**Kick-off: floor-standing collaborative robot arm for carton handling**

Packing plants want to palletise by robot in aisles where people keep walking, with no room for a fence. We will build a six-axis collaborative arm, complete with its pedestal and a vacuum gripper for closed cartons. Plan for 300 a year.

Targets:
- Payload 20 kg, gripper included, at 1700 mm from the shoulder axis to the tool face. Cartons weigh up to 15 kg; the smallest top is 200 x 150 mm.
- Main axes at 70°/s or faster, wrist axes at 160°/s.
- 150° of base rotation to either side with the air lines connected.
- Repeatability ±0.2 mm, as customers will also use the arm for machine tending.
- It must notice a person's push on any link. Either of two independent stop channels must remove drive torque and hold the arm, without software.
- Arm, pedestal and gripper together under 165 kg.
- Pedestal within 650 x 520 mm on the floor. The arm's mounting face is at most 320 mm up, to keep the bottom pallet layer in reach. Floor anchors are allowed.
- IP54 for the arm, 0 to 45 °C.

It must fit:
- tool face to ISO 9409-1-50-4-M6;
- our existing 48 V cabinet: 45 A continuous, 80 A for 2 s, one cable to the arm;
- plant vacuum at 0.8 bar below atmosphere and blow-off air, each in a 10 mm line.

A carton must not drop at once if the vacuum supply fails.

We are a robot builder with a machine shop and a small assembly hall. There is no budget for hardened dies for large metal pieces. Joints are assembled by single fitters with hand tools and a bench press, so a failed joint must be exchangeable as a unit.

**Design reasoning**

**What the load does to the joints**

The worst static case is the arm straight out and level. I size for 20 kg at the flange on top of a 4 kg gripper, which is harsher than the brief. The payload alone gives 20 × 9.81 × 1.70 = 334 Nm at the shoulder. With my mass estimates for the links, the total is about 721 Nm at J2 and 281 Nm at J3. With the tool level and the load at the cups, 277 mm from J5, J4 and J5 see 20 × 9.81 × 0.277 = 54 Nm, or about 63 Nm with gripper and wrist.

The links are 845 mm from shoulder to elbow, 734 mm to the wrist centre and 121 mm to the flange: 1700 mm.

**Arms that pass each other**

With upper arm and forearm in one plane, the elbow can't fold far. At 160° the two axes are only 205 × sin 20° = 70 mm apart at the forearm's root, where the half widths need 65 + 56 = 121 mm. So the upper arm runs 240 mm beside the base axis, and the elbow brings the forearm back to within 10 mm of the centre plane. The forearm then swings 152 mm sideways to carry J5 beside the wrist. Where it has swung out, 435 mm from the elbow, the folded arms are 149 mm apart and need 105 mm.

**One drive core in four sizes**

Belts from remote motors would add stretch and fill the links. I put a frameless motor, strain-wave gear, brake, two encoders and a crossed-roller output bearing on one hollow axis. This is a unit that one fitter builds on the bench and slides into a housing. J1 and J2 share size 40, J3 is size 32, J4 and J5 size 25, J6 size 20.

Rated torque is motor × ratio × 0.75, or the gear's limit if lower:

| Joint | Needs, Nm | Rated / peak, Nm |
|---|---|---|
| J1 | acceleration only | 414 / 648 |
| J2 | 721, less the balance | 552 / 841 |
| J3 | 281 | 281 / 484 |
| J4, J5 | 63 | 96 / 216 |
| J6 | 9 (20 kg, 45 mm off axis) | 41 / 105 |

J3 has nothing in hand at my harsher load. With the gripper counted in the 20 kg it needs about 247 Nm. A size 40 core there has a 165 mm bearing, and the elbow joint is 146 mm across, so a larger core needs a wider elbow. That stays open until forearm and wrist are weighed.

Motor current is a poor contact sensor, because the gear loses about a quarter of the torque and that loss drifts. A tenth of J2's load is 43 Nm, or 25 N at full reach. So each output carries a stainless plate with thin spokes and strain gauges. The next link slides over its rim and is clamped by twelve radial screws. At J2's peak each takes 841 / 0.086 / 12 = 0.8 kN.

**Taking weight off the shoulder**

J2 can't hold 721 Nm continuously. A counterweight 300 mm behind the axis would need about 98 kg to give 290 Nm, which breaks the mass limit. A larger core would add a fifth size and more weight. A spring inside the upper arm costs least room.

A shaft fixed to the shoulder passes through J2 and holds a 40 mm crank still. As the arm leans, a 115 mm connecting rod pulls a slider and compresses the spring. Upright, the spring is already 75 mm short of its free length; level adds 47 mm. At an estimated 59 N/mm that is 7.2 kN, and on 40 mm it gives about 290 Nm. J2 is left with 431 Nm against 552. Past level, both gravity and balance fall, and the remainder stays below that.

The balance bypasses J2's torque sensor, so its friction would look like contact. Both rod ends therefore have needle bearings, track rollers take the side thrust, and a ball bushing steadies the slider.

The spring is 82 mm across. Beside it runs a 12 mm conduit for the harness, which reaches a radius of 55 mm. That settles the upper arm: a drawn 6061 tube, 130 mm outside and 118 mm inside. With J2's peak and the balance together, 841 + 290 = 1131 Nm, its screwed ends, with about a third of the wall drilled away, see some 28 MPa.

**Housings, caps and stand**

Seven housings and the base are A356, sand cast on cores and machined only where other pieces fit. Die casting is excluded by the brief, and milling such curved hollow shapes from solid wastes most of the block. Sand casting needs only patterns and core boxes, which suits 300 a year. It asks for even walls, here about 5 to 8 mm away from the machined rings, and core openings at the joints. Cast lugs touch a soft pad on the drive boards and take their heat into the casting; J1 uses a block on the base cover. The caps are PC-ABS mouldings, 2.5 mm thick, with their screw bosses moulded in.

The pedestal is laser-cut S235 plate and square tube, welded in two parts and bolted together. It can't stand free: with payload, 168 × 9.81 × 0.23 = 379 Nm holds it down against 721 Nm. The floor bars have four anchor holes, 520 x 390 mm apart.

**The gripper**

Forty 26 mm bellows cups stand 28 x 46 mm apart. The smallest carton covers at least 12, wherever it lies under the plate. With a 23 mm lip each holds 33 N at 0.8 bar, so 12 hold 400 N against 147 N of carton at rest. The sideways pull of a fast swing has to be worked out too, and may limit the speed with small, heavy cartons. Self-closing valves shut the uncovered cups, and a non-return valve keeps the vacuum if the supply fails. There is no reservoir, so a leaky carton won't hang for long. It could fall on someone in the aisle, so before release the vacuum line needs a tank with its own non-return valve, large enough to hold the worst carton until it is set down or, if the arm has stopped, lifted off by hand. Twelve cups carry 147 N down to 0.8 × 147 / 400 = 0.29 bar, so each litre of tank makes up for about half a litre of leaked air. The worst carton's leak has to be measured first: it sets the tank's size, and with that its place.

**Cables and stopping**

The harness, 3 to 7 mm thick, runs through the hollow joints and twists along its free length, which avoids slip rings. At J2 it goes through the 15 mm bore of the balance shaft. Two stop rails run beside the motor supply. One feeds the gate drivers and half of each brake's switching; the other feeds the brake coils and the drivers' enable. Losing either drops torque and closes every brake. J2's brake holds 6 × 160 = 960 Nm, enough for all 721 Nm if the spring breaks.

The air lines run outside in a sleeve, with their slack coiled beside the base.

**Building and servicing it**

Cores are built and zeroed first. The base gets its core and goes onto the pedestal, then come shoulder, balance shaft and upper arm root. The slider group drops in from above, followed by spring, tube and elbow, then forearm, wrist and flange. The elbow's spigot is not bonded, so it comes off to reach the preload nuts. The arm must be restrained for that. J1's board comes out through the base cover; the others come out with their cores.

**Check against the brief**

- Payload and reach: met on static torque, 20 kg at 1700 mm with its centre at the tool face; J3 is the limit. A carton held straight out has its centre beyond the cups and can pass J3's rating: the controller must bar such poses, or J3 needs a larger core. Carton and gripper make 15 + 4 = 19 kg.
- Speed: met by motor rating, 80 to 100°/s and 180°/s. J2 at 431 Nm and 80°/s needs about 800 W of its 1000 W, and J3 at 281 Nm and 100°/s about 650 W of its 700 W.
- Supply: needs a limit in the controller, which isn't in the model yet. J1 to J3 together at rated torque and speed would draw about 55 A, against 45 A continuous. So the controller must add up what the six joints draw, with 4 A for logic, tool sockets and brakes, and slow the whole movement to keep the sum within 45 A continuous and 80 A for 2 s. With the full load held level, J2 and J3 at 70°/s and the wrist axes at 160°/s take ((431 + 281) × 1.22 + (63 + 63 + 9) × 2.79) / 0.75 / 48 = 35 A, or 39 A with those 4 A, which leaves 6 A for the motors' own losses. J1 adds 414 × 1.22 / 0.75 / 48 = 14 A only while it speeds up, within the 80 A. So the brief's speeds remain only if motors and bridges lose no more than that, which their makers' data must show; the cost in cycle time is to be tested.
- Base rotation: about 180° each way with the lines on; to be tested for snagging. The bare joint turns 360° each way.
- Repeatability: to be tested. One step of the 20-bit output encoder is 0.01 mm at full reach.
- Push detection and stopping: provided in every joint; to be tested. At 70°/s the outstretched tool moves at 2.1 m/s. By the contact model of ISO/TS 15066, its 20 kg alone would then strike a chest with about 1200 N, where 280 N is allowed. So a scanner must slow the arm to below 0.5 m/s while someone is within reach.
- Mass: met by estimate, 148 kg of 165 kg, without the tank; to be weighed.
- Pedestal: met, 580 x 460 mm of 650 x 520 mm, mounting face at 280 mm of 320 mm.
- IP54 and 45 °C: wipers, gaskets and heat paths are there; to be tested.
- Carton on vacuum failure: missed for a leaky one, which won't hang for long without the tank. A tight one is held by the non-return valve; holding time to be tested.
- Interfaces: tool face and both 10 mm air lines met, and one socket takes the cabinet's one cable; its current hangs on the controller's limit above.
- Exchange of a joint as a unit: met, but J2's core comes out only after the balance shaft.

Three more weak spots remain. The spring works at up to about 700 MPa, so its life needs a test, as does the balance shaft at its harness window. And the low stand puts the shoulder at 624 mm, so a tall stack blocks the arm's way to cartons behind it. The buyer has yet to name the stack's height, which sets the loading order.

The model still lacks four things needed before release: the vacuum tank with its non-return valve, the scanner, and the controller's limits on current and on J3's load.

design.py (build123d, millimetres) builds the pieces and their assembly, and ends with product, the parts list, where each made piece names the folder of its shop programs. Its other words: bodies: what moves as one, the first standing still; joins: how the copies of a body hold; joints: a tree, each at 0 in the pose drawn; loops: pins that close a linkage; couples: gears, screws, belts and cables; springs: their two ends; cables: drawn only; order: each copy with the way it comes from, and how far; show: about six seconds of the product at work; stands: false if it is held, hung or bolted down; mounted: what a wall, door or bench holds; yearly: how many are made in a year; spec: the ratings, loads, sizes and flows of such a product; drives: what moves each axis; tools: tool points with their payload; tolerances: datums, sizes and fits that matter, by piece. Part 1 of 5:

FILE: design.py
"""Six-axis collaborative arm, 20 kg at 1700 mm, on its pedestal, with a vacuum gripper."""

import math
from collections import namedtuple
from dataclasses import dataclass
from functools import cache

from build123d import *


# ---------------------------------------------------------------- axes and pose
STAND_H = 280  # floor to mounting face
SHOULDER_H, UPPER_ARM, FOREARM, FLANGE_OUT, SIDE_OFFSET = 344, 845, 734, 121, 10
ARM_Y, FORE_Y = 240, 152  # how far upper arm and forearm run beside the arm's plane
Q1, Q2, Q3 = -44, 13, 65
GRIP_TURN = 8  # the gripper's long side, from the x axis
Q5, Q6 = 180 - Q2 - Q3, Q1 - GRIP_TURN
J1_Z, J2_Y, J3_Y, J4_Z, J5_Y, J6_Z = 209, 124, 135, 205, 76, 68  # the face of the housing at each joint's gap

BASE = Pos(0, 0, STAND_H)
SHOULDER = BASE * Pos(0, 0, SHOULDER_H) * Rot(0, 0, Q1 - 90)  # x ahead, y along J2
ARM = SHOULDER * Rot(0, Q2, 0)
ELBOW = ARM * Pos(0, 0, UPPER_ARM)
FORE = ELBOW * Pos(0, SIDE_OFFSET, 0) * Rot(0, Q3, 0)
PITCH = FORE * Pos(0, 0, FOREARM)
WRIST = PITCH * Rot(0, Q5, 0)
FLANGE = WRIST * Pos(0, 0, J6_Z) * Rot(0, 0, Q6 + 90)
TOOL = Pos((WRIST * Pos(0, 0, FLANGE_OUT)).position) * Rot(0, 0, GRIP_TURN)
TUBE = ARM * Pos(0, ARM_Y, 0)
FLIP, TO_Y, FROM_Y = Rot(180, 0, 0), Rot(-90, 0, 0), Rot(90, 0, 0)

# ---------------------------------------------------------------- screws and fits
# Socket screws are class 12.9, and those in metal go in with threadlocker.
PITCHES = {3: 0.5, 4: 0.7, 5: 0.8, 6: 1, 8: 1.25, 10: 1.5, 12: 1.75, 16: 2, 20: 1.5}
CLEAR = {3: 3.4, 4: 4.5, 5: 5.5, 6: 6.6, 8: 9, 12: 13.5}
HEADS = {3: 5.5, 4: 7, 5: 8.5, 6: 10, 8: 13, 12: 18}
KEYS = {3: 2.5, 4: 3, 5: 4, 6: 5, 8: 6, 12: 10}
LENGTHS = (6, 8, 10, 12, 16, 20, 25, 30, 35, 40, 45, 50, 55, 60, 65, 70, 80, 90, 100)
SLIP, PRESS, BOND, GLUE_LINE = 0.04, 0.03, 0.06, 0.12  # on the diameter: pilots, press fits, bonded seats, and the links' bonded spigots
REGISTER, CLOSE = 0.01, 0.02  # on the diameter: the pilots that centre a gear; the wrist's collars, and the play or grip of dowels
LEAD = -0.5  # a negative corner size is a chamfer
SINK, CONE = 0.4, 2.24  # countersunk heads lie this far under a round seat, and are 2.24 d across

# A circle of holes that enter at z and run down (way 1) or up (way -1); thread: tapped so deep, to size d.
Holes = namedtuple("Holes", "pcd count start z d depth thread way", defaults=(0, 1))
# A row of holes toward the axis, from radius r at height z.
Radials = namedtuple("Radials", "r count start z d depth thread sink", defaults=(0, 0))
# A slot across a ring's end, between two radii: it enters at z and runs down (way 1) or up (way -1).
Slot = namedtuple("Slot", "angle inner outer width z depth way", defaults=(1,))
Screw = namedtuple("Screw", "d length grip")
Pin = namedtuple("Pin", "d length proud")


def screw_for(d, grip, hold=1.5):
    """The shortest stock screw that passes grip and holds by hold x d."""
    return Screw(d, next(n for n in LENGTHS if n >= grip + hold * d), grip)


def tapped(pcd, count, start, z, screw, way=1):
    """Blind holes for that screw, with the tap's run-out and room under it."""
    thread = math.ceil(screw.length - screw.grip + 1.5 * PITCHES[screw.d])
    return Holes(pcd, count, start, z, screw.d, thread + math.ceil(2 * PITCHES[screw.d]), thread, way)


def passing(holes, z, depth, way=1):
    """Clearance holes in line with tapped ones."""
    return holes._replace(z=z, d=CLEAR[holes.d], depth=depth, thread=0, way=way)


def angles(row):
    return [row.start + 360 * k / row.count for k in range(row.count)]


def spots(holes, z=None, way=None):
    """Where the holes enter, each with its z out of the metal."""
    turn = FLIP if (way or holes.way) < 0 else Location()
    return [Rot(0, 0, a) * Pos(holes.pcd / 2, 0, holes.z if z is None else z) * turn for a in angles(holes)]


def mouths(row, under=0):
    return [Rot(0, 0, a) * Pos(row.r - under, 0, row.z) * Rot(0, 90, 0) for a in angles(row)]


# ---------------------------------------------------------------- drive cores
BALL_W, SEAL_W, PLATE_T, PILOT, RING_T, BOARD_T = 7, 4, 13, 2, 4, 1.6
PROUD, GAUGE_T, GAUGE_ARC = 2, 0.2, 70  # the crossed-roller bearing stands out of its housing; a gauge's foil, and its arc on the wall of a hole
INLET_LEAD, MOTOR_LEAD, BRAKE_LEAD, PIN_ANGLE = 315, 135, 45, 180  # angles in a core: harness, motor leads, brake lead, and all its dowels
HEAD_SIZE, HEAD_GAP = (6, 10), 0.7  # encoder read heads
RING_COUNT, END_FLOAT, SHIM_T = 12, 0.02, 0.5  # screws to a ring; the rotor's end float, and the shim that is chosen to leave it
TUBE_SEAL, DISC_HUB = (2, 3.5, 0.1), 5  # section and grip of the seal between rotor and output tube; length of the brake disc's hub
WIPER, WIPER_GAP, HARNESS_GROMMET_T = 3, 2.1, 4  # the square foam strip that seals each gap, and its fitted height
HARNESS_D = (7, 7, 7, 5, 5, 5, 3)  # from the base socket to the tool board
SENSOR_D, GAUGE_D, BRAKE_D, LED_WIRE, SIGNAL_D, THERMISTOR_D = 1.5, 0.4, 2, 0.5, 3, 1
HUB_KEY, KEY_SLOT = Pin(2, 6, 2.7), 3.5  # the pin in the encoder hub, and the depth of its slot in the rotor shaft's end
KEEPER_GAP = 0.3  # the output ring's nose stands this far behind the tail bearing: less than HEAD_GAP
O_RING_ROOM = (1.4, 0.75)  # width and depth of an O-ring's recess, in cords: squeezed by 25%, filled to 75%
AMPLIFIER, AMPLIFIER_OUT = (7, 12, 5), 6.5
SENSOR_PLUG, SENSOR_NOSE = (2.8, 5, 5), 3  # JST SH, four ways, and its length in the amplifier's socket
HEAT_PAD_T, HEAT_GAP = 3.5, 3  # the soft pad on each bridge, and from the board to the metal that it touches

# Latching, keyed plugs with crimped contacts: across, thick, length beyond the header and in it, and the diameter of their cores together.
Plug = namedtuple("Plug", "name what width t length nose cores")
POWER_PLUG = Plug("Power", "Mega-Fit 2 x 2, 23 A a contact", 12, 13, 14, 10, 6)
SIGNAL_PLUG = Plug("Signal", "Micro-Fit 2 x 3, 5 A a contact", 12.6, 7.4, 8, 6.5, SIGNAL_D)
WRIST_PLUG = Plug("Wrist", "Micro-Fit 2 x 6, 8.5 A a contact", 21.6, 7.4, 8, 6.5, 3.5)
# A flat header faces along u and is placed by its mouth, an upright one by its middle. pegs: their holes, across and toward the mouth or latch.
Header = namedtuple("Header", "plug flat length pegs")
FLAT_POWER, FLAT_SIGNAL = Header(POWER_PLUG, True, 23, ((0, -8.6),)), Header(SIGNAL_PLUG, True, 12.5, ((0, -4.6),))
UPRIGHT_POWER, UPRIGHT_SIGNAL, UPRIGHT_WRIST = Header(POWER_PLUG, False, 14.8, ((-8.08, 3.15), (8.08, 3.15))), Header(SIGNAL_PLUG, False, 9.9, ()), Header(WRIST_PLUG, False, 9.9, ())
Port = namedtuple("Port", "header u v")  # the latch of an upright one faces away from the u axis
TERMINAL, NOTCH_R = (9, 4, 5.5, 2.5), 1.5  # a motor terminal's side and height with its lug, and its screw's head
HEAVY_PINS, FLAT_PINS = (5.8, 1.8), 18.7  # the square of four pins under a terminal or power header, and their holes; how far it lies behind a flat header's mouth
# tracks: radii of the read heads, and heads: their angles from u; terminals: their u and pitch; notches: where leads pass the rim, as angle from u, width and depth
# sensor, thermistor: angle from u and radius of their sockets; bush: bore and outside of the motor leads' bush; bridge: the u from which and to which switches and shunts lie, and their width
Board = namedtuple("Board", "name d hole pcd motor_ring output_ring tracks heads standoff brake_r terminals phase_d notches sensor thermistor bush bridge inlet outlet")
LARGE_BOARD = Board("Large", 109, 42, 100, 80, 58, (36, 26), (270, 270), 30, 49, (-44, 12.4), 3, ((180, 14, 4),), (115, 26), (152, 49), (7.5, 9), (-38.5, -26.5, 35),
                    (Port(FLAT_POWER, 44.5, 22.5), Port(FLAT_SIGNAL, 51, 8)), (Port(FLAT_POWER, 44.5, -22.5), Port(FLAT_SIGNAL, 51, -8)))
ELBOW_BOARD = LARGE_BOARD._replace(name="Elbow", inlet=(Port(UPRIGHT_POWER, 12, 32), Port(UPRIGHT_SIGNAL, 34, -8)), outlet=(Port(UPRIGHT_WRIST, 19, -31),))
SMALL_BOARD = Board("Small", 70, 16, 62, 50, 36, (22, 15), (0, 0), 25, 31, (-26, 10.4), 1.8, ((180, 9, 3.5), (0, 9, 3.5)), (0, 13), (95, 24), (5, 6), (-20.5, -11.5, 28),
                    (Port(UPRIGHT_WRIST, 7.5, 13.5),), (Port(UPRIGHT_WRIST, 7.5, -13.5),))
KEYPAD_SOCKET, CORE_PITCH = (25, -11), 1  # the pitch of the small JST SH plugs


@dataclass(frozen=True)
class Drive:
    """One size of joint. z runs toward the output, from the housing's face."""

    size: int  # of the strain-wave gear
    skin: float  # radius of the links at the gap
    gap: float
    band_t: float
    m: int  # screws of the bearing, the case and the rim
    cross: tuple  # crossed-roller bearing: bore, outside, width, roller circle
    circles: tuple  # bolt circles: outer ring, inner ring, circular spline, flexspline, brake
    flange_t: float
    hub_t: float
    gear: tuple  # outside, length, width of the teeth, cup
    boss: tuple  # flexspline boss: diameter, thickness, screw, count
    tube: tuple  # outside, bore
    shaft: tuple  # journal, bore, bearing outside, seal outside
    circlip: tuple  # DIN 471: groove, thickness, outside
    stator: tuple  # outside, bore, stack, room
    motor: tuple  # continuous and peak N m, watts
    rear_t: float
    brake_d: float
    sensor: tuple  # outside, rim from, rim to, web, rim width
    board: Board
    spokes: tuple  # of the sensor: count, and the holes between them
    registers: tuple  # the gear case's spigot in the crossed-roller bearing, and the hub's in the flexspline
    tail: tuple  # the output tube's ball bearing: outside, width, number
    keep: tuple  # screws that hold the bearing to the gear case: size, length, counterbore
    pins: tuple  # dowels: casting to gear case, hub to sensor, link to sensor
    cord: float  # of the three O-rings that close the grease room

    def __post_init__(s):
        z = vars(s)
        z["z_cross"] = PROUD - s.cross[2]
        z["z_seat"] = s.z_cross - s.flange_t
        z["z_hub"] = s.z_cross - s.hub_t
        z["z_front"] = s.z_hub - s.gear[1]
        z["z_spline"] = s.z_front + s.gear[2]
        z["z_groove"] = s.z_spline + s.circlip[1] + 0.1
        z["z_nose"] = s.z_groove + TUBE_SEAL[1] + 2
        z["z_motor"] = s.z_front - PLATE_T
        z["z_stack"] = s.z_motor - (s.stator[3] - s.stator[2]) / 2
        z["z_rear"] = s.z_motor - s.stator[3]
        z["z_brake"] = s.z_rear - s.rear_t
        z["z_board"] = s.z_brake - s.board.standoff
        z["z_output_ring"] = s.z_board + 5 + RING_T
        z["z_motor_ring"] = s.z_output_ring + 1 + RING_T
        z["z_web"] = s.sensor[1] + s.sensor[3]
        z["z_pilot"] = s.z_cross + s.cross[2] / 2
        z["z_radial"] = max(s.z_web + s.m / 2 + 1, s.gap + 5.5)
        z["brake_l"] = s.z_brake - s.z_motor_ring - 1
        z["hub_d"] = math.ceil(s.circles[1] + 2.2 * s.m)
        z["rim_bore"] = s.sensor[0] - 2 * s.sensor[4]
        z["case_bore"] = s.gear[3] + 4
        z["band_w"] = s.sensor[2] - s.gap + 1
        z["band_r"] = s.skin - s.band_t
        z["lead_r"] = (s.stator[0] - s.board.bush[1]) / 2 - 1
        z["z_parts"] = s.z_board - BOARD_T
        z["z_tail"] = s.z_motor_ring - RING_T
        z["z_disc"] = s.z_brake - DISC_HUB
        z["z_end"] = s.z_tail + s.tail[1] + 1.5
        z["z_spigot"] = s.z_hub - s.boss[1] + 0.5
        z["flats"] = s.shaft[0] - 4  # across the two flats that drive the wave generator and the brake disc
        z["wiper_r"] = s.band_r - 0.5
        z["o_ring_w"], z["o_ring_h"] = (s.cord * share for share in O_RING_ROOM)
        first = 180 / RING_COUNT
        z["ring_screw"] = screw_for(s.m, s.cross[2] + s.flange_t)
        z["hub_screw"] = screw_for(s.m, s.z_web - s.z_cross, 1)
        z["flex_screw"] = screw_for(s.boss[2], s.boss[1], 1.2)
        z["tie_screw"] = screw_for(s.m, s.z_spline - s.z_brake)
        z["brake_screw"] = screw_for(3, s.brake_l - 4)
        z["rim_screw"] = screw_for(s.m, s.band_r - SINK - s.sensor[0] / 2, 1.2)
        z["ring_holes"] = tapped(s.circles[0], RING_COUNT, first, s.z_seat, s.ring_screw)
        z["hub_holes"] = Holes(s.circles[1], RING_COUNT, first, s.z_hub, s.m, s.hub_t, s.hub_t, -1)
        z["flex_holes"] = Holes(s.circles[3], s.boss[3], 180 / s.boss[3], s.z_hub, s.boss[2], s.z_pilot - s.z_hub, s.z_pilot - s.z_hub, -1)
        z["tie_holes"] = tapped(s.circles[2], RING_COUNT, first, s.z_spline, s.tie_screw, -1)
        z["brake_holes"] = tapped(s.circles[4], 3, 75, s.z_brake, s.brake_screw, -1)
        z["post_holes"] = tapped(s.board.pcd, 4, 0, s.z_brake, Screw(3, 5, 0), -1)
        z["lead_hole"] = Holes(2 * s.lead_r, 1, MOTOR_LEAD, s.z_brake, s.board.bush[1], s.rear_t + PILOT, 0, -1)
        z["web_holes"] = Holes((s.hub_d + s.rim_bore) / 2, s.spokes[0], 180 / s.spokes[0], s.z_web, s.spokes[1], s.sensor[3])
        z["keep_screw"] = Screw(*s.keep[:2], s.cross[2] - s.keep[2])
        z["keep_holes"] = Holes(s.circles[0], 3, 30, s.z_cross, s.keep[0], s.flange_t, s.flange_t)
        seat_pin, hub_pin, rim_pin = s.pins
        z["seat_dowel"] = Holes(s.circles[0], 1, PIN_ANGLE, s.z_seat, seat_pin.d - CLOSE, seat_pin.length - seat_pin.proud)
        z["case_dowel"] = s.seat_dowel._replace(z=s.z_cross, d=seat_pin.d + CLOSE, depth=s.flange_t)
        z["hub_dowel"] = Holes(s.circles[1], 1, PIN_ANGLE, s.z_hub, hub_pin.d - CLOSE, s.hub_t, 0, -1)
        z["sensor_dowel"] = s.hub_dowel._replace(z=s.z_web, d=hub_pin.d + CLOSE, depth=s.z_web - PROUD, way=1)
        z["rim_dowel"] = Radials(s.band_r, 1, PIN_ANGLE, s.sensor[2] - rim_pin.d / 2 - 1.5, rim_pin.d - CLOSE, s.band_r - s.sensor[0] / 2 + 1)
        z["rim_slot"] = Slot(PIN_ANGLE, s.rim_bore / 2, s.sensor[0] / 2, rim_pin.d + CLOSE, s.sensor[2], rim_pin.d + 2)
        z["key_hole"] = Radials(s.shaft[0] / 2 + 2.5, 1, PIN_ANGLE, s.z_end + 2, HUB_KEY.d - CLOSE, 3.5)
        z["key_slot"] = Slot(PIN_ANGLE, s.shaft[1] / 2, s.shaft[0] / 2, HUB_KEY.d + CLOSE, s.z_end, KEY_SLOT, -1)
        z["rim_holes"] = Radials(s.sensor[0] / 2, RING_COUNT, first, s.z_radial, s.m, s.sensor[4], s.sensor[4])


# Each core is zeroed on the bench between its case dowel and the slot in its sensor's rim, so that an exchanged core keeps the arm's zero.
D40 = Drive(40, 96, 6, 1.5, 6, (80, 165, 22, 124), (150, 97, 120, 58, 76), 8, 10, (135, 53, 17, 102), (74, 6, 8, 12), (40, 35), (50, 42, 65, 58), (45.5, 1.75, 55), (105, 70, 28, 42), (4.6, 7.2, 1000), 12, 85, (172, 9, 30, 8, 14), LARGE_BOARD,
            (24, 14.5), (136, 45), (50, 6, 6708), (4, 25, 4), (Pin(6, 16, 7), Pin(6, 45, 15), Pin(6, 12, 4)), 1)
D32 = Drive(32, 73, 6, 1.5, 5, (64, 132, 18, 100), (121, 78, 100, 42, 61), 7, 8, (110, 44, 14, 82), (54, 5, 6, 12), (30, 26), (40, 32, 52, 47), (36, 1.75, 44), (85, 55, 26, 38), (2.6, 5.2, 700), 11, 68, (132, 8, 26, 6, 11), ELBOW_BOARD,
            (28, 9.5), (110, 33), (37, 4, 6706), (4, 20, 4), (Pin(5, 14, 6), Pin(5, 35, 12), Pin(5, 10, 5)), 1)
D25 = Drive(25, 56, 5, 1, 4, (44, 102, 15, 74), (94, 56, 75, 31, 49), 4, 7, (85, 37, 12, 63), (42, 4, 5, 10), (20, 16), (30, 22, 42, 37), (26.6, 1.5, 33), (66, 43, 18, 28), (1.07, 2.4, 400), 11, 55, (102, 7, 21, 6, 9), SMALL_BOARD,
            (24, 8.5), (84, 23), (27, 4, 6704), (3, 16, 2.5), (Pin(3, 10, 3.5), Pin(3, 30, 11), Pin(3, 8, 4.5)), 0.8)
D20 = Drive(20, 45, 10, 1, 3, (34, 84, 12, 60), (77, 44, 62, 24, 44), 3.5, 6, (70, 33, 10, 51), (33, 3, 4, 10), (15, 12), (25, 17, 37, 32), (22, 1.2, 28), (54, 38, 14, 24), (0.55, 1.4, 170), 11, 51, (80, 6, 21, 3, 7), SMALL_BOARD,
            (24, 6.5), (69, 17.5), (21, 4, 6702), (3, 12, 3), (Pin(3, 10, 3), Pin(3, 22, 7), Pin(3, 8, 4.5)), 0.8)

# fixed, out: the core's frame on the link that houses it and on the link that it turns; each core is clocked so that its inlet faces the harness, or on J2 the cap
# bears: the gear's limits for mean and for repeated peak torque, N m
Axle = namedtuple("Axle", "name drive on moves fixed out ratio angle limit speed bears way", defaults=(1,))
GEAR_EFFICIENCY = 0.75
CLOCK = 90 - INLET_LEAD
COUNTER = CLOCK + 180
FACING, AWAY = Rot(0, 0, CLOCK), Rot(0, 0, COUNTER)
J1 = Axle("J1", D40, "base", "shoulder", BASE * Pos(0, 0, J1_Z) * FACING, SHOULDER * Pos(0, 0, J1_Z - SHOULDER_H), 120, Q1, 360, 100, (586, 802))
J2 = Axle("J2", D40, "shoulder", "upper arm", SHOULDER * Pos(0, J2_Y, 0) * TO_Y * AWAY, ARM * Pos(0, J2_Y, 0) * TO_Y, 160, Q2, 125, 80, (586, 841))
J3 = Axle("J3", D32, "upper arm", "elbow", ELBOW * Pos(0, J3_Y, 0) * FROM_Y * AWAY, FORE * Pos(0, J3_Y - SIDE_OFFSET, 0) * FROM_Y, 160, Q3, 160, 100, (281, 484), -1)
J4 = Axle("J4", D25, "elbow", "forearm", FORE * Pos(0, 0, J4_Z) * FACING, FORE * Pos(0, 0, J4_Z), 120, 0, 360, 180, (140, 217))
J5 = Axle("J5", D25, "forearm", "wrist", PITCH * Pos(0, J5_Y, 0) * FROM_Y * AWAY, WRIST * Pos(0, J5_Y, 0) * FROM_Y, 120, Q5, 360, 180, (140, 217), -1)
J6 = Axle("J6", D20, "wrist", "flange", WRIST * Pos(0, 0, J6_Z) * FACING, FLANGE, 100, Q6, 360, 180, (64, 107))
AXLES = (J1, J2, J3, J4, J5, J6)


def on_board(a, u=0, v=0, height=0):
    """A place over the parts' face of a joint's board, with z away from that face."""
    return a.fixed * Rot(0, 0, INLET_LEAD) * Pos(u, v, a.drive.z_parts - height) * FLIP


# ---------------------------------------------------------------- links
WALL, THIN_WALL, STOCK, PRINT = 6, 5, 2.5, 40  # cast walls, machining stock, core prints
OVER = 8  # the skins run this far past their machined faces
# A cast lug reaches from the wall over the motor terminals and down onto each bridge's pad: how far its foot keeps from the pad's end, and its arm's underside and top over the board
LUG_SETBACK, LUG_ARM = 1.5, (10, 18)

# A machined end of a casting, with z out of its face. reach: the radii that the face spans as cast; bores and step: (diameter, depth).
# dowel: a reamed radial hole.
End = namedtuple("End", "frame reach bores step holes radials dowel", defaults=((), None, (), None, None))


def seat(frame, s, clock=CLOCK, skin=None):
    """The end that a drive core is screwed into."""
    holes = tuple(h._replace(start=(h.start + clock) % (360 / h.count)) for h in (s.ring_holes, s.seat_dowel))
    return End(frame, (s.cross[1] / 2 - STOCK, skin or s.skin), ((s.cross[1] + SLIP, -s.z_seat), (s.gear[0] + 1, 2 - s.z_spline)), None, holes)


def collar(frame, s):
    """The end that slides over a sensor's rim; frame is the drive's. It fits so closely that its screws clamp it on the rim.
    Its dowel is pressed in under the band and enters a slot in the rim, so that the face on which the wiper runs is unbroken."""
    row = s.rim_holes._replace(r=s.band_r, z=s.gap - s.z_radial, d=CLEAR[s.m], depth=s.band_r - s.sensor[0] / 2 + 1, thread=0, sink=CONE * s.m + 2 * SINK)
    dowel = s.rim_dowel._replace(z=s.gap - s.rim_dowel.z)
    return End(frame * Pos(0, 0, s.gap) * FLIP, (s.sensor[0] / 2 - 3, s.skin + 2), ((s.sensor[0] + (SLIP if s.board is not SMALL_BOARD else CLOSE), s.sensor[2] - s.gap),), (2 * s.band_r, s.band_w), (), row, dowel)


def cap_end(frame, cap):
    """The end that a cap is screwed to."""
    return End(frame, (cap.mouth, cap.rim + 2), holes=(tapped(cap.pcd, 4, 45, 0, CAP_SCREWS[cap.m]),))


def seat_room(s, at, way, inner):
    """The core behind a seat at that coordinate, from its print inward."""
    wide, narrow, back = s.cross[1] / 2 - STOCK, s.gear[0] / 2 - 2, s.z_seat - s.ring_holes.depth - 3
    points = [(0, PRINT + 3), (wide, PRINT), (wide, s.z_seat + 4, 3), (narrow, s.z_seat + 2.5, 1), (narrow, back, 3), (inner, back - (inner - narrow) / 2, 4)]
    return [(r, at + way * z, *corner) for r, z, *corner in points]


def collar_room(s, at, way, inner):
    r = s.sensor[0] / 2 - 3
    points = [(0, s.gap - PRINT - 3), (r, s.gap - PRINT), (r, s.sensor[2] + 3, 8), (inner, s.sensor[2] + 14, 8)]
    return [(r, at + way * z, *corner) for r, z, *corner in points]


def cap_room(cap, inner):
    r = cap.mouth
    points = [(inner, -11 - (inner - r) * 0.8, 6), (r, -11, 3), (r, PRINT), (0, PRINT + 3)]
    return [(r, cap.seam + cap.way * z, *corner) for r, z, *corner in points]


# caps
CAP_T, CAP_FLOOR, WELL_WALL = 2.5, 3, 2.1
GASKET_T, GASKET_W, GASKET_GAP = 2, 4, 1.2  # soft closed-cell foam, which the caps can squeeze between their screws
CAP_WASHERS = {3: (3.2, 6, 0.5), 4: (4.3, 8, 0.5), 5: (5.3, 9, 1)}  # polyamide, ISO 7092: they seal the screw wells
CAP_SCREWS = {m: screw_for(m, CAP_FLOOR + t) for m, (_, _, t) in CAP_WASHERS.items()}
WELLS = {m: d + 0.5 for m, (_, d, _) in CAP_WASHERS.items()}
# dome: (radius, station, corner) from the barrel's belly to its crown; land: the radius of its upright edge; mouth: the radius of the opening under it; way: along the barrel's axis
Cap = namedtuple("Cap", "dome seam rim land mouth pcd m way")
LOBE_CAP = Cap([(95, 240, 900), (91, 380, 55), (22, 396, 180), (0, 396)], 332, 92, 92.3, 77, 164, 4, 1)
ELBOW_CAP = Cap([(78, 255, 700), (70, 344, 42), (16, 356, 110), (0, 356)], 328, 68, 67.4, 56, 121, 3, 1)
WRIST_CAP = Cap([(48, -25, 400), (40, -100, 13), (0, -100)], -76, 42.5, 42.2, 30, 68, 3, -1)

# base
FOOT_D, FOOT_T, FOOT_PCD, BASE_R = 310, 16, 276, 97
FOOT_SCREW = screw_for(12, FOOT_T, 1.3)
FOOT_HOLES = Holes(FOOT_PCD, 6, 0, 0, CLEAR[12], FOOT_T + 6)
FOOT_SPOTS = FOOT_HOLES._replace(z=FOOT_T + 9, d=22, depth=9)
FOOT_DOWELS = Holes(FOOT_PCD, 2, 30, 0, 8 + SLIP / 2, FOOT_T + 6)
FOOT_SLOT_L, FOOT_SLOT_DEPTH = 10, 13  # from below, one dowel's hole is a radial slot, so that the foot goes on hot or cold
COVER_D, COVER_T, COVER_IN, COVER_REBATE, BASE_MOUTH = 240, 2, 7, 220, 104
COVER_GASKET_T, COVER_GAP = 3, 2  # soft closed-cell foam, thick enough to follow the cover between its screws
COVER_SCREW = screw_for(4, COVER_T)
COVER_HOLES = tapped(COVER_D - 12, 4, 45, -COVER_IN, COVER_SCREW)
COVER_CIRCLES = (COVER_HOLES, COVER_HOLES._replace(count=1, start=90))  # the fifth screw clocks the cover, which carries J1's heat block
BLOCK_T, BLOCK_H, BLOCK_PITCH = 10, J1_Z + D40.z_parts - HEAT_GAP - COVER_IN, 20
BLOCK_U = LARGE_BOARD.bridge[0] + LUG_SETBACK + BLOCK_T / 2
BLOCK_SCREW = screw_for(4, COVER_T + CAP_WASHERS[4][2])
BLOCK_HOLES = tapped(BLOCK_PITCH, 2, 0, 0, BLOCK_SCREW)
ON_COVER = Pos(0, -BLOCK_U, 0)
INLET_Y, INLET_Z, INLET_R, INLET_SPOT, INLET_M = 132, 36, 23, 30, 20
INLET_HOLE = Holes(0, 1, 0, 0, INLET_M, 40, 16)
BASE_SKIN = [(0, -OVER), (FOOT_D / 2, -OVER), (FOOT_D / 2, FOOT_T + 1, 3), (121, FOOT_T + 6, 12), (BASE_R, 72, 150), (D40.skin, J1_Z + OVER), (0, J1_Z + OVER)]
BASE_ROOM = [*seat_room(D40, J1_Z, 1, BASE_R - WALL), (BASE_R - WALL, 70, 150), (BASE_MOUTH, 30, 20), (BASE_MOUTH, -PRINT), (0, -PRINT - 3)]
BASE_ENDS = [End(FLIP, (BASE_MOUTH, FOOT_D / 2), ((COVER_D + 2, COVER_IN), (COVER_REBATE, COVER_IN + COVER_GAP)), None, (*COVER_CIRCLES, FOOT_HOLES, FOOT_DOWELS._replace(start=-30))), seat(Pos(0, 0, J1_Z), D40)]

# shoulder
SEAM_Z, SEAM_Y, SEAM_SLOPE, SEAM_GAP = 50, 12, 42, 1.4  # the cap's seam: level at the back, rising toward J2
CROWN, CROWN_LEAN = [(BASE_R - 0.3, 20), (95, 137, 34), (24, 149, 200), (0, 149)], 0.25
SEAM_FOAM = (92.5, 95.5, 2)  # radii and thickness of the strip in that seam
LUG_R, LUG_D, LUG_ANGLES, CAP_POST, CAP_STUD = 80, 18, (0, 180, 270), 45, Screw(5, 8, 0)
LUG_HOLE = tapped(0, 1, 0, SEAM_Z, CAP_STUD)
PAD_Y, PAD_IN, PAD_D = -83, -73, 78  # the anchor's pad
SHOULDER_SKIN = [(0, J1_Z - SHOULDER_H), (BASE_R, J1_Z - SHOULDER_H), (BASE_R, 20), (95, 140), (0, 140)]
SHOULDER_BRANCH = [(0, 0), (82, 0), (D40.skin, 102, 120), (D40.skin, J2_Y + OVER), (0, J2_Y + OVER)]
SHOULDER_ROOM = [*collar_room(D40, J1_Z - SHOULDER_H, 1, BASE_R - WALL), (BASE_R - WALL, 20), (89, 165), (0, 168)]

# upper arm: rows are (z, y, half length along y, half width)
TUBE_D, TUBE_BORE, TUBE_FROM, TUBE_TO, SPIGOT_L, SPIGOT_BORE, CUFF_T = 130, 120, 135, 740, 37, 102, 2
CUFF_SEAM = 3  # between the upper cuff and the elbow's housing, where the tube shows as a pale line
TUBE_SCREW = screw_for(6, (TUBE_D - TUBE_BORE) / 2 - SINK, 1.2)
SPIGOT_HOLES = Radials(TUBE_BORE / 2, 12, 15, -SPIGOT_L / 2, 6, 12, 12)
TUBE_HOLES = [SPIGOT_HOLES._replace(r=TUBE_D / 2, z=z, d=CLEAR[6], depth=6, thread=0, sink=CONE * 6 + 2 * SINK) for z in (TUBE_FROM + SPIGOT_L / 2, TUBE_TO - SPIGOT_L / 2)]
TUBE_PIN = Pin(6, 12, 0)  # it sets J3 parallel to J2
SPIGOT_DOWEL = Radials(TUBE_BORE / 2, 1, PIN_ANGLE, SPIGOT_HOLES.z, TUBE_PIN.d - CLOSE, 12)
TUBE_DOWELS = [SPIGOT_DOWEL._replace(r=row.r, z=row.z, d=TUBE_PIN.d + CLOSE, depth=6) for row in TUBE_HOLES]
LOBE_SKIN = [(0, J2_Y), (D40.skin + 0.5, J2_Y), *LOBE_CAP.dome]
LOBE_NECK = [(z, ARM_Y, a, b) for z, a, b in ((0, 86, 84), (45, 83, 80), (90, 75, 73), (135, 67, 67), (180, 63, 63))]
LOBE_BELLY = LOBE_CAP.dome[0]
LOBE_ROOM = [*collar_room(D40, J2_Y, 1, 89.5), (LOBE_BELLY[0] - WALL, *LOBE_BELLY[1:]), *cap_room(LOBE_CAP, 87)]
LOBE_NECK_ROOM = [(z, ARM_Y, a, b) for z, a, b in ((0, 78, 77), (43, 76, 73), (86, 68, 66), (129, 54, 54), (172, 51, 51), (215, 51, 51))]
ELBOW_SKIN = [(0, J3_Y - OVER), (D32.skin, J3_Y - OVER), *ELBOW_CAP.dome]
ELBOW_NECK = [(z, ARM_Y, a, b) for z, a, b in ((0, 82, 71), (-35, 80, 70), (-70, 74, 68), (-105, 67, 67), (-150, 63, 63))]
ELBOW_ROOM = [*seat_room(D32, J3_Y, -1, 69), (71.5, 255, 400), *cap_room(ELBOW_CAP, 67)]
ELBOW_NECK_ROOM = [(z, ARM_Y, a, b) for z, a, b in ((0, 58, 63), (-35, 66, 63), (-70, 66, 61), (-105, 53, 53), (-145, 51, 51), (-185, 51, 51))]

# elbow link, forearm and wrist: rows may end in the tilt of their section
LINK_R, LINK_Y = 70, J3_Y - SIDE_OFFSET
LINK_CROTCH_R = 18  # inside, where barrel and branch meet: it cores out the heavy place under the outer blend
LINK_SKIN = [(0, -LINK_R), (LINK_R + 5, -LINK_R, LINK_R - 2), (D25.skin - 0.5, J4_Z + OVER), (0, J4_Z + OVER)]
LINK_BRANCH = [(0, 0), (60, 0), (D32.skin, 92, 150), (D32.skin, LINK_Y), (0, LINK_Y)]
LINK_ROOM = [*seat_room(D25, J4_Z, 1, 53.5), (LINK_R + 5 - THIN_WALL, THIN_WALL - LINK_R, LINK_R - 2 - THIN_WALL), (0, THIN_WALL - LINK_R)]
LINK_BRANCH_ROOM = [*collar_room(D32, LINK_Y, -1, 66), (54, 0), (0, 0)]
FORE_END, FORE_R, SOCKET_D, SOCKET_L, SOCKET_BORE = 590, 45, 80, 20, 64
FORE_ROWS = [(J4_Z - 3, 0, 56, 0), (232, 1, 55.5, 4), (268, 18, 50, 24), (315, 51, 44, 34), (375, 91, 41, 31), (435, 123, 40, 24), (485, 142, 40, 16), (530, 150, 42, 7), (570, FORE_Y, FORE_R, 0), (FORE_END + OVER, FORE_Y, FORE_R, 0)]
FORE_ROOM = [(J4_Z - PRINT, 0, 48, 0), (J4_Z - 5, 0, 48, 0), (232, 1, 48, 4), *[(z, y, r - THIN_WALL, tilt) for z, y, r, tilt in FORE_ROWS[2:8]], (570, FORE_Y, 37, 0), (600, FORE_Y, 37, 0), (FORE_END + PRINT, FORE_Y, 37, 0)]
SOCKET_SCREW = screw_for(4, FORE_R - 1 - SINK - SOCKET_D / 2)
SOCKET_HOLES = Radials(SOCKET_D / 2, 8, 22.5, -SOCKET_L / 2, 4, 11, 11)
SOCKET_PIN = Pin(4, 10, 0)
SOCKET_DOWEL = Radials(SOCKET_D / 2, 1, PIN_ANGLE, SOCKET_HOLES.z, SOCKET_PIN.d - CLOSE, 11)
NECK_Z = FORE_END - FOREARM
# The pitch housing is one egg, which turns from J5's gap into the forearm. Its sections fan about the inside of that turn: (y, z) inside, (y, z) outside, half width.
PITCH_ROWS = [((J5_Y - OVER, -54), (J5_Y - OVER, 54), 54), ((77, -55), (112, 62), 59), ((85, -57), (156, 66), 63), ((91, -61), (198, 61), 66), ((96, -68), (235, 42), 68), ((99, -77), (256, 4), 68),
              ((101, -88), (257, -39), 66), ((103, -102), (241, -80), 61), ((105, -121), (217, -114), 53), ((FORE_Y - FORE_R, NECK_Z), (FORE_Y + FORE_R, NECK_Z), FORE_R), ((109, -160), (195, -160), 43), ((109, -174), (195, -174), 43)]
PITCH_ROOM = [((80, -49), (80, 50), 49), ((86, -50), (114, 57), 54), ((93, -52), (154, 61), 58), ((99, -56), (195, 56), 61), ((102, -64), (231, 38), 63), ((104, -75), (251, 2), 63),
              ((106, -86), (252, -39), 60), ((108, -100), (236, -78), 55), ((111, -119), (212, -112), 47), ((116, NECK_Z), (189, NECK_Z), 36), ((120, -174), (184, -174), 32), ((120, -204), (184, -204), 32)]
PITCH_SEAT_R = 60  # the ring inside it that J5's core is screwed to
WRIST_R = 47
WRIST_SKIN = [(0, J6_Z + OVER), (WRIST_R, J6_Z + OVER), *WRIST_CAP.dome]
WRIST_BRANCH = [(0, 0), (36, 0), (D25.skin, 54, 8), (D25.skin, J5_Y), (0, J5_Y)]
WRIST_ROOM = [*seat_room(D20, J6_Z, 1, 42.5), (43, -25, 200), (40.5, -66, 3), (WRIST_CAP.mouth, -69, 3), (WRIST_CAP.mouth, WRIST_CAP.seam - PRINT), (0, WRIST_CAP.seam - PRINT - 3)]
WRIST_BRANCH_ROOM = [*collar_room(D25, J5_Y, -1, 48)[:2], (48, 54, 4), (35, 34, 6), (30, 0), (0, 0)]

# ---------------------------------------------------------------- counterbalance, all of it
CRANK_R, CONROD_L, CRANK_Y, CRANK_T, CONROD_T = 40, 115, 213, 18, 16
ANCHOR_D, ANCHOR_BORE, ANCHOR_FLANGE, ANCHOR_T, ANCHOR_PILOT = 32, 15, 68, 8, (40, 8)
ANCHOR_HEX, CRANK_HEX, HEX_RUNOUT, ANCHOR_COLLAR = 27, 30, 2, (39, 4, 14)  # across flats; the radius in which the flats end; the bearing's shoulder: diameter, land and taper
ANCHOR_FROM, ANCHOR_TO = PAD_Y - ANCHOR_T, CRANK_Y + CRANK_T
WINDOW_Y, WINDOW = J2_Y + D40.z_parts - 3, (20, 12)  # where the harness enters the shaft
LINER_WALL, LINER_H, PRINT_PLAY = 1.5, 12, 0.3  # the window's liner, and the play of a printed piece in its bonded seat
GUARD_D, GUARD_BORE, GUARD_L, GUARD_IN = 22, 12, 23, 12  # the trumpet in the shaft's mouth, which leads the harness past the connecting rod
ANCHOR_SCREW, ANCHOR_PIN = screw_for(6, ANCHOR_T - SINK, 1.3), Pin(8, 16, 0)
ANCHOR_HOLES = Holes(52, 6, 0, 0, 6, PAD_IN - PAD_Y + 4, PAD_IN - PAD_Y + 4)
ANCHOR_DOWELS = ANCHOR_HOLES._replace(count=3, start=90, d=ANCHOR_PIN.d + SLIP + CLOSE, thread=0)  # they take the spring's torque into the casting
CRANK_HUB, CRANK_EYE, PIN_D, PIN_L = 28, 18, 20, 18
# The balance acts between shoulder and upper arm past J2's torque sensor, so all that carries its load rolls: a needle bearing in each end of the rod,
# two track rollers on the wrist pin, which take the rod's side thrust where it arises, and a ball bushing that steadies the slider. About 2 N m of friction is left.
NEEDLES, SMALL_BUSH, ROLLER, BALL_BUSH = (PIN_D, 28, 16), (12, 19, 16), (12, 32, 15), (30, 40, 50)  # bore, outside, width
# The rollers stand 1 under the spring seat with the arm upright, so that the spring stays captive if the crank pin is drawn.
# To unload that pin: lean the arm 15 degrees, lay a 2 mm shim on each roller, and raise the arm again.
WRIST_PIN, WRIST_PIN_L, PIN_CLIP = ROLLER[0], 66, (11.5, 1, 16)  # DIN 471: groove, thickness, outside
BELL_BEARING, BELL_TOP, BELL_T, BELL_R = (35, 72, 17), CRANK_Y - J2_Y - HEX_RUNOUT, 6, 81
BELL_LEAD = (Rot(0, 0, 90) * Pos(57, 0, 53.5) * Rot(0, 51, 0), 8, 14)  # the hole for the sensor's lead: place, diameter, depth
BELL_SCREW = screw_for(4, BELL_T, 1.2)
BELL_HOLES = tapped(154, 6, 30, D40.sensor[2], BELL_SCREW)
CONROD_ENDS, CONROD_W, CONROD_BLEND, FORK_W = (20, 15), 16, 12, CONROD_T + 0.6
SLIDER_D, SLIDER_L, SLIDER_EYE, SLOT_DEPTH = BALL_BUSH[0], 260, 18, 34
CLIP_Y = SLIDER_D / 2 + ROLLER[2] + 0.1
SEAT_Z, SEAT_T, POST_D, POST_L = TUBE_FROM + SPIGOT_L, 12, 52, 148
SEAT_SCREW = screw_for(3, SEAT_T)
SEAT_HOLES = tapped(110, 8, 22.5, 0, SEAT_SCREW)
# Two U-shaped cheeks hang under the seat, and a roller runs in each.
CHEEK_Y, CHEEK_T, CHEEK_L, CHEEK_WIDTHS, TRACK_W, TRACK_L, TRACK_CORNER = 23, 12, 110, (80, 52), ROLLER[1] + 0.05, 102, 10
CHEEK_SCREW, CHEEK_PIN, CHEEK_SCREW_X, CHEEK_PIN_X = Screw(6, 25, SEAT_T - SINK), Pin(4, 16, 7), 26, 33.5
CHEEK_HOLE, CHEEK_SINK = tapped(0, 1, 0, 0, CHEEK_SCREW), CONE * CHEEK_SCREW.d + 2 * SINK
CHEEK_SCREWS, CHEEK_PINS = ([(side * x, y) for y in (CHEEK_Y, -CHEEK_Y) for side in (-1, 1)] for x in (CHEEK_SCREW_X, CHEEK_PIN_X))
# The tube that leads the harness from beside the crank to above the spring, with a rubber end on each mouth, and the rubber ring that steadies its top.
CONDUIT_D, CONDUIT_WALL, CONDUIT_R, CONDUIT_FROM, CONDUIT_L = 12, 1, 49, 70, 605
CONDUIT_END, STAY_T, STAY_BORE, STAY_DOWN = (15, 8, 4), 6, 64, 20  # an end's diameter and its length on and off the tube
CONDUIT_HOLE = Holes(2 * CONDUIT_R, 1, 90, SEAT_T, CONDUIT_D + 0.2, SEAT_T)
RELIEF_W, RELIEF_L, RELIEF_DEPTH = 14, 10, 60  # the slot that is milled for it down the inside of the casting's spigot
# The spring is of oil-tempered 54SiCr6 wire, 1750 MPa at least, and is stress relieved, shot-peened and preset.
SPRING_D, SPRING_WIRE, SPRING_COILS, SPRING_FREE, SPRING_UPRIGHT = 82, 14, 21, 525, 450
ROD_L, ROD_IN, NUT_T, SLEEVE_L = 380, 26, 14.8, 90
SWING = math.degrees(math.asin(CRANK_R * math.sin(math.radians(Q2)) / CONROD_L))
PIN_Z = CRANK_R * math.cos(math.radians(Q2)) + CONROD_L * math.cos(math.radians(SWING))
SPRING_L = SPRING_UPRIGHT - (CRANK_R + CONROD_L - PIN_Z)
CONROD = SHOULDER * Pos(0, ARM_Y, CRANK_R) * Rot(0, Q2 + SWING, 0) * Rot(0, -90, 0) * TO_Y
SLIDER = TUBE * Pos(0, 0, PIN_Z - SLIDER_EYE)
SPRING_TOP = TUBE * Pos(0, 0, SEAT_Z + SEAT_T + SPRING_L)
ANCHOR = SHOULDER * Rot(0, -90, 0) * TO_Y
CRANK = ANCHOR * Pos(0, 0, CRANK_Y)
PAD = Pos(0, PAD_Y, 0) * FROM_Y

LOBE_ENDS = [collar(Pos(0, J2_Y, 0) * TO_Y, D40), cap_end(Pos(0, LOBE_CAP.seam, 0) * TO_Y, LOBE_CAP), End(Pos(0, ARM_Y, SEAT_Z), (SPIGOT_BORE / 2, 69), (), (TUBE_BORE - GLUE_LINE, SPIGOT_L), (SEAT_HOLES,), SPIGOT_HOLES, SPIGOT_DOWEL)]
ELBOW_ENDS = [seat(Pos(0, J3_Y, 0) * FROM_Y, D32, COUNTER), cap_end(Pos(0, ELBOW_CAP.seam, 0) * TO_Y, ELBOW_CAP), End(Pos(0, ARM_Y, TUBE_TO - SPIGOT_L - UPPER_ARM) * FLIP, (SPIGOT_BORE / 2, 69), (), (TUBE_BORE - SLIP, SPIGOT_L), (), SPIGOT_HOLES, SPIGOT_DOWEL)]
SHOULDER_ENDS = [collar(Pos(0, 0, J1_Z - SHOULDER_H), D40), seat(Pos(0, J2_Y, 0) * TO_Y, D40, COUNTER)]
LINK_ENDS = [collar(Pos(0, LINK_Y, 0) * FROM_Y, D32), seat(Pos(0, 0, J4_Z), D25)]
SOCKET_ROW = SOCKET_HOLES._replace(r=FORE_R - 1, d=CLEAR[4], depth=5, thread=0, sink=CONE * 4 + 2 * SINK)
FORE_ENDS = [collar(Pos(0, 0, J4_Z), D25), End(Pos(0, FORE_Y, FORE_END), (37, FORE_R + 2), ((SOCKET_D + GLUE_LINE, SOCKET_L + 0.5),), (2 * FORE_R - 2, SOCKET_L), (), SOCKET_ROW, SOCKET_DOWEL._replace(r=SOCKET_ROW.r, d=SOCKET_PIN.d + CLOSE, depth=5))]

PITCH_ENDS = [seat(Pos(0, J5_Y, 0) * FROM_Y, D25, COUNTER), End(Pos(0, FORE_Y, NECK_Z - SOCKET_L) * FLIP, (SOCKET_BORE / 2, FORE_R + 2), (), (SOCKET_D, SOCKET_L), (), SOCKET_HOLES, SOCKET_DOWEL)]
WRIST_CAP_HOLES = Holes(WRIST_CAP.pcd, 4, 45, 0, WRIST_CAP.m, 10, 10)
WRIST_ENDS = [collar(Pos(0, J5_Y, 0) * FROM_Y, D25), seat(Pos(0, 0, J6_Z), D20, skin=WRIST_R), End(Pos(0, 0, WRIST_CAP.seam) * FLIP, (WRIST_CAP.mouth, WRIST_CAP.rim + 2), holes=(WRIST_CAP_HOLES,))]
CAP_ENDS = {"Lobe": (LOBE_CAP, ARM, LOBE_ENDS[1]), "Elbow": (ELBOW_CAP, ELBOW, ELBOW_ENDS[1]), "Wrist": (WRIST_CAP, WRIST, WRIST_ENDS[2])}

# ---------------------------------------------------------------- keypad, tool flange
KEY_D, KEY_HOLES, KEYPAD_D, KEYPAD_T, KEYPAD_RIM = 9, Holes(28, 4, 45, 0, 9.5, 0), 42, 1.2, 6
KEY_BOARD_D, KEY_ROOM, KEY_SCREWS = 56, 5.3, Holes(48, 4, 0, 0, 2.3, 6)
KEY_TOP = WRIST_CAP.seam - WRIST_CAP.dome[-1][1] - CAP_T
KEY_BOARD_Z = KEY_TOP - KEYPAD_T - KEY_ROOM
FACE_Z, FLOOR_Z, CAVITY_D = FLANGE_OUT - J6_Z, 37, 76
TOOL_PILOT, TOOL_RECESS = (63, 4), (31.5, 5)  # ISO 9409-1-50-4-M6
POST_SCREW = screw_for(6, 8, 1.3)
TOOL_HOLES = tapped(50, 4, 45, FACE_Z, POST_SCREW)
TOOL_DOWEL = Holes(50, 1, 0, FACE_Z, 6, 8)
TOOL_SOCKETS = [Radials(D20.skin - 1, 1, a, 30, 8, 9, 9) for a in (180, 90)]
TOOL_SOCKET_SPOT, TOOL_RIM_HOLES = 12, collar(Location(), D20).radials._replace(z=D20.z_radial)
POST_DOWEL = TOOL_DOWEL._replace(z=0, d=6 - SLIP / 2)
POST_SEATS = TOOL_HOLES._replace(z=-POST_SCREW.grip - 32, d=11, depth=32, thread=0, way=-1)
TOOL_BOARD_D, TOOL_POST = 54, 6
TOOL_PAD, TOOL_PAD_AT = (16, 20, TOOL_POST + 1), (6, -2)  # the soft pad from under the 24 V converter to the flange's floor, and its middle
TOOL_POST_HOLES = tapped(46, 4, 0, FLOOR_Z, Screw(3, 5, 0), -1)._replace(start=30)
TOOL_PLUG_R, LED_LEAD, TOOL_INLET = 26, 270 - D20.web_holes.start, (345, 19)  # the harness socket by angle and radius
LED_BORE, LED_T, LED_W, LIGHT_GAP, LIGHT_WIPER = 87, 0.8, 4, 1.4, 2
LED_GROOVE = Slot(LED_LEAD, D20.web_holes.pcd / 2, D20.sensor[0] / 2, 3, D20.sensor[1], 1, -1)  # the light ring's wires are potted in it, clear of the ring screws
LED_TOP = LED_GROOVE.z + LED_GROOVE.depth

# ---------------------------------------------------------------- gripper and hose
GRIP_L, GRIP_W, GRIP_X, GRIP_CORNER = 330, 200, -45, 30
POST_H, FUNNEL_H, SHANK_D, LID_T, MANIFOLD_T, CHANNEL = 88, 40, 36, 6, 14, (14, 6)
POST_BORE = (24, 70)  # it saves weight at the end of the arm
CUPS, CUP_PITCH, CUP_D, CUP_H = (10, 4), (28, 46), 26, 46
CUP_NECK, CUP_FOLD, CUP_FOLDS = 4, 4, 3  # of a bellows: its neck's length, the depth of a fold, and their count
CUP_SPOTS = [(CUP_PITCH[0] * (i - (CUPS[0] - 1) / 2), CUP_PITCH[1] * (j - (CUPS[1] - 1) / 2)) for j in range(CUPS[1]) for i in range(CUPS[0])]
HOSE_X, VALVE_X, VALVE_SIZE, VALVE_PITCH, VALVE_PORT = 104, -60, (70, 56, 36), 58, 8
LID_SPOTS = [(x, y) for x in (-97, 0, 97) for y in (-46, 46) if x < HOSE_X - 10] + [(x, y) for x in (-125, 125) for y in (-88, 88)] + [(0, -91), (0, 91), (-152, 0), (152, 0)]
GRIP_GASKET_T, LIMITER = 3, (4.3, 9, 2)  # closed-cell foam; spacers in it take the clamp of the lid screws
POCKET_FLOOR = 3  # pockets between the channels save weight: from x, to x, y and width
POCKETS = [(-122, 27, 0, 22), (63, 92, 0, 22), *[(x0, x1, side * y, width) for y, width, end in ((46, 22, 88), (88, 16, 108)) for x0, x1 in ((-end, -9), (9, end)) for side in (-1, 1)]]
# A pilot centres the lid on the post and two dowels take J6's torque; the screws only clamp, on a seat that is masked from the paint
SHANK_PILOT, SHANK_PIN, SHANK_WASHER = (10, 4), Pin(6, 16, 5), (5.3, 10, 1)
LID_SCREW, SHANK_SCREW = screw_for(4, LID_T + LIMITER[2]), screw_for(5, LID_T + SHANK_WASHER[2])
SHANK_HOLES = tapped(22, 4, 45, -POST_H, SHANK_SCREW, -1)
SHANK_DOWELS = Holes(24, 2, 0, -POST_H, SHANK_PIN.d - CLOSE, SHANK_PIN.length - SHANK_PIN.proud, 0, -1)
HOOD_SPOTS, HOOD_T = [(-132, 0), (127, 0)], 2.5
HOOD_ROWS = [(-139, 14, 12), (-131, 44, 36), (-112, 66, 58), (-84, 78, 72), (-52, 82, 77), (-18, 82, 68), (16, 80, 50), (50, 77, 40), (84, 70, 37), (112, 58, 33), (131, 38, 24), (139, 14, 12)]  # x, half width, height
HOOD_SUNK, GROMMET_X, GROMMET_Z, GROMMET_D = 7, 77, 30.6, 8
CUP_VALVE, CHECK_VALVE_H = (14, 14), 45  # the valve over each cup: across flats and height; the one under the hose
AIR_SPOT, AIR_M, AIR_PITCH, AIR_BODY, AIR_H, LINE_D = (77, -CUP_PITCH[1] / 2), 10, 1, 16, 60, 10  # the blow-off fitting beside it, over a channel; the vacuum and air lines
LID = TOOL * Pos(GRIP_X, 0, -POST_H - LID_T)
MANIFOLD = LID * Pos(0, 0, -LIMITER[2] - MANIFOLD_T)
HOSE_D, STRAP_W, STRAP_T, STEM_H, STEM_BEND, STEM_TURN = 22, 14, 1.5, 80, 20, 120
HOSE_TAIL = Pos(STEM_BEND, 0, STEM_H) * Rot(0, STEM_TURN, 0) * Pos(-STEM_BEND, 0, 0)
ARM_STRAP = TUBE * Pos(0, 0, 490) * Rot(0, 0, -21)
WAIST = FORE_ROWS[7]
FORE_STRAP = FORE * Pos(0, WAIST[1], WAIST[0]) * Rot(-WAIST[3], 0, 0) * Rot(0, 0, 300)

# ---------------------------------------------------------------- pedestal
# A grey riser of welded plates is bolted onto a dark, open frame of square tube.
TOP_W, TOP_T, STAND_T = 390, 25, 8
TOP_HOLE = COVER_D + 4  # the base cover comes off through it
FRAME_W, FRAME_H, FRAME_T, FRAME_OPENING = 460, 130, 15, 330
LEG_W, LEG_WALL, LEG_CORNER, LEG_OUT, LEG_IN = 50, 5, 7.5, 195, 85  # the legs stand in two rows of four
LEG_SPOTS = [(x, y) for y in (-LEG_OUT, LEG_OUT) for x in (-LEG_OUT, -LEG_IN, LEG_IN, LEG_OUT)]
FLOOR_BAR, FLOOR_T, ANCHOR_X, ANCHOR_HOLE = (580, 70), 10, 260, 18
LEG_H = FRAME_H - FRAME_T - FLOOR_T
LEG_VENT = 12  # a hole under each leg lets the air out in welding
SOLE_T, SOLE_OPENING = 10, (260, 290)
SOLE_SCREW, SOLE_SCREW_OUT = screw_for(12, SOLE_T, 1.2), 205
SOLE_SPOTS = [(x * SOLE_SCREW_OUT, y * SOLE_SCREW_OUT) for x in (-1, 1) for y in (-1, 1)]
FACE_WIDTHS, FACE_Y, WEB_X = (376, 436), 170, 150
FACE_H = STAND_H - TOP_T - SOLE_T - FRAME_H
FACE_WINDOW, WINDOW_SILL = (260, 70), 12
WEB_WINDOW = (210, 60)
TOP_HOLES = Holes(FOOT_PCD, 6, 0, TOP_T, 12, TOP_T, TOP_T)
UNION_SPOTS, UNION_M, UNION_H = [(172, -140), (172, -100)], 12, 22
TOP_DOWELS = FOOT_DOWELS._replace(z=TOP_T, d=8 - SLIP / 2, depth=TOP_T)


# ================================================================ features
DOWN, UP = (Align.CENTER, Align.CENTER, Align.MAX), (Align.CENTER, Align.CENTER, Align.MIN)


def corners(points):
    """A closed path through (x, y, corner): a positive corner is a radius, a negative one a chamfer. Gives (x, y, radius of the arc that ends there, positive to the left)."""
    path = []
    for before, here, after in zip([points[-1], *points], points, [*points[1:], points[0]]):
        p, size = Vector(*here[:2]), here[2] if len(here) > 2 else 0
        if not size:
            path.append((p.X, p.Y, 0))
            continue
        a, b = (Vector(*before[:2]) - p).normalized(), (Vector(*after[:2]) - p).normalized()
        back = size / math.tan(math.acos(a.dot(b)) / 2) if size > 0 else -size
        start, end = p + a * back, p + b * back
        path += [(start.X, start.Y, 0), (end.X, end.Y, math.copysign(size, -a.cross(b).Z) if size > 0 else 0)]
    return path


def outline(points, plane=Plane.XY):
    path = corners(points)
    with BuildSketch(plane) as sketch:
        with BuildLine():
            for a, b in zip([path[-1], *path], path):
                if b[2]:
                    RadiusArc(a[:2], b[:2], -b[2])
                else:
                    Line(a[:2], b[:2])
        make_face()
    return sketch.sketch


def turned(points, mode=Mode.ADD, frame=Location()):
    """Revolves (radius, z, corner) about the frame's z."""
    revolve(frame * outline(points, Plane.YZ), Axis.Z.located(frame), mode=mode)


def ring(bore, d, z0, z1, mode=Mode.ADD):
    turned([(bore / 2, z0), (d / 2, z0), (d / 2, z1), (bore / 2, z1)], mode)


def drill(places, d, depth, thread=0):
    """Holes that run down from each place; a tapped one is plain at its major diameter."""
    with Locations(*places):
        Cylinder(d / 2, thread or depth, align=DOWN, mode=Mode.SUBTRACT)
        if 0 < thread < depth:
            Cylinder((d - PITCHES[d]) / 2, depth, align=DOWN, mode=Mode.SUBTRACT)


def drill_circle(holes, frame=Location()):
    drill([frame * p for p in spots(holes)], holes.d, holes.depth, holes.thread)


def drill_radials(row, frame=Location()):
    with Locations(*[frame * p * Pos(0, 0, 1) for p in mouths(row)]):
        if row.sink:
            Cone(0, row.sink / 2 + 1, row.sink / 2 + 1, align=DOWN, mode=Mode.SUBTRACT)
        Cylinder(row.d / 2, row.depth + 2, align=DOWN, mode=Mode.SUBTRACT)


def machine(end):
    """Faces an end of a casting, bores it, steps its outside and drills it."""
    outer, points, z = end.reach[1] + 20, [], 0
    for d, depth in end.bores:
        points += [(d / 2, z, LEAD if z == 0 else 0), (d / 2, -depth)]
        z = -depth
    inside = [(0, z), *points[::-1]]
    outside = [(end.step[0] / 2, 0, LEAD), (end.step[0] / 2, -end.step[1]), (outer, -end.step[1])] if end.step else [(outer, 0)]
    turned([*inside, *outside, (outer, 80), (0, 80)], Mode.SUBTRACT, end.frame)
    for holes in end.holes:
        drill_circle(holes, end.frame)
    for row in filter(None, (end.radials, end.dowel)):
        drill_radials(row, end.frame)


def cut_slot(slot):
    with Locations(Rot(0, 0, slot.angle) * Pos((slot.inner + slot.outer) / 2, 0, slot.z)):
        Box(slot.outer - slot.inner + 2, slot.width, slot.depth, align=DOWN if slot.way > 0 else UP, mode=Mode.SUBTRACT)


def o_ring_recess(s, r, z, way):
    """From a face at z into the bore of radius r: the corner that an O-ring lies in."""
    return [(r + s.o_ring_w, z), (r + s.o_ring_w, z + way * s.o_ring_h), (r, z + way * s.o_ring_h, -0.3)]


def limb(rows):
    """Lofts ellipses (z, y, half length along y, half width)."""
    loft([Face(Wire([Edge.make_ellipse(a, b, Plane((0, y, z), x_dir=(0, -1, 0), z_dir=(0, 0, 1)))])) for z, y, a, b in rows])


def bent_limb(rows):
    """Lofts circles (z, y, radius, tilt) along a bent spine."""
    loft([Pos(0, y, z) * Rot(-tilt, 0, 0) * Rot(0, 0, -90) * Face(Wire.make_circle(r)) for z, y, r, tilt in rows])


def fanned_limb(rows):
    """Lofts ellipses that stand across the y-z plane, each from a point (y, z) inside a bend to one outside it, with its half width."""
    sections = []
    for inside, outside, width in rows:
        a, b = Vector(0, *inside), Vector(0, *outside)
        plane = Plane((a + b) / 2, x_dir=a - b, z_dir=(b - a).cross(Vector(1, 0, 0)))
        sections.append(Face(Wire([Edge.make_ellipse((b - a).length / 2, width, plane, start, start + 90) for start in range(0, 360, 90)])))
    loft(sections)


def rounded_plate(length, width, corner):
    return [(x * length / 2, y * width / 2, corner) for x, y in ((1, -1), (1, 1), (-1, 1), (-1, -1))]


# ================================================================ skins and rooms of the castings
def heat_lug(a, link, straight=False):
    """Leaves the lug for that joint's bridge in the room of its housing; link is the housing's frame. A straight one stands on the wall that the board faces."""
    (start, end, width), (under, top), wall = a.drive.board.bridge, LUG_ARM, -BASE_R
    arm = [(end, BASE_R / 2), (start - 6, BASE_R / 2)] if straight else [(end + 1, top, 4), (wall, top + 2), (wall, under - 1), (start + 1, under, 2)]
    section = outline([(start + LUG_SETBACK, HEAT_GAP, 1), (end, HEAT_GAP, 1), *arm], Plane.XZ)
    extrude(link.inverse() * on_board(a) * section, width / 2, both=True, mode=Mode.SUBTRACT)


@cache
def base_skin():
    with BuildPart() as skin:
        turned(BASE_SKIN)
        turned([(0, 80), (INLET_R + 2, 80), (INLET_R, INLET_Y + 2, 3), (0, INLET_Y + 3.5)], frame=Pos(0, 0, INLET_Z) * TO_Y)
    return skin.part


@cache
def base_room():
    with BuildPart() as room:
        turned(BASE_ROOM)
    return room.part


@cache
def shoulder_skin():
    with BuildPart() as skin:
        turned(SHOULDER_SKIN)
        turned(SHOULDER_BRANCH, frame=TO_Y)
        fillet(skin.edges(Select.NEW), 4)
    return skin.part
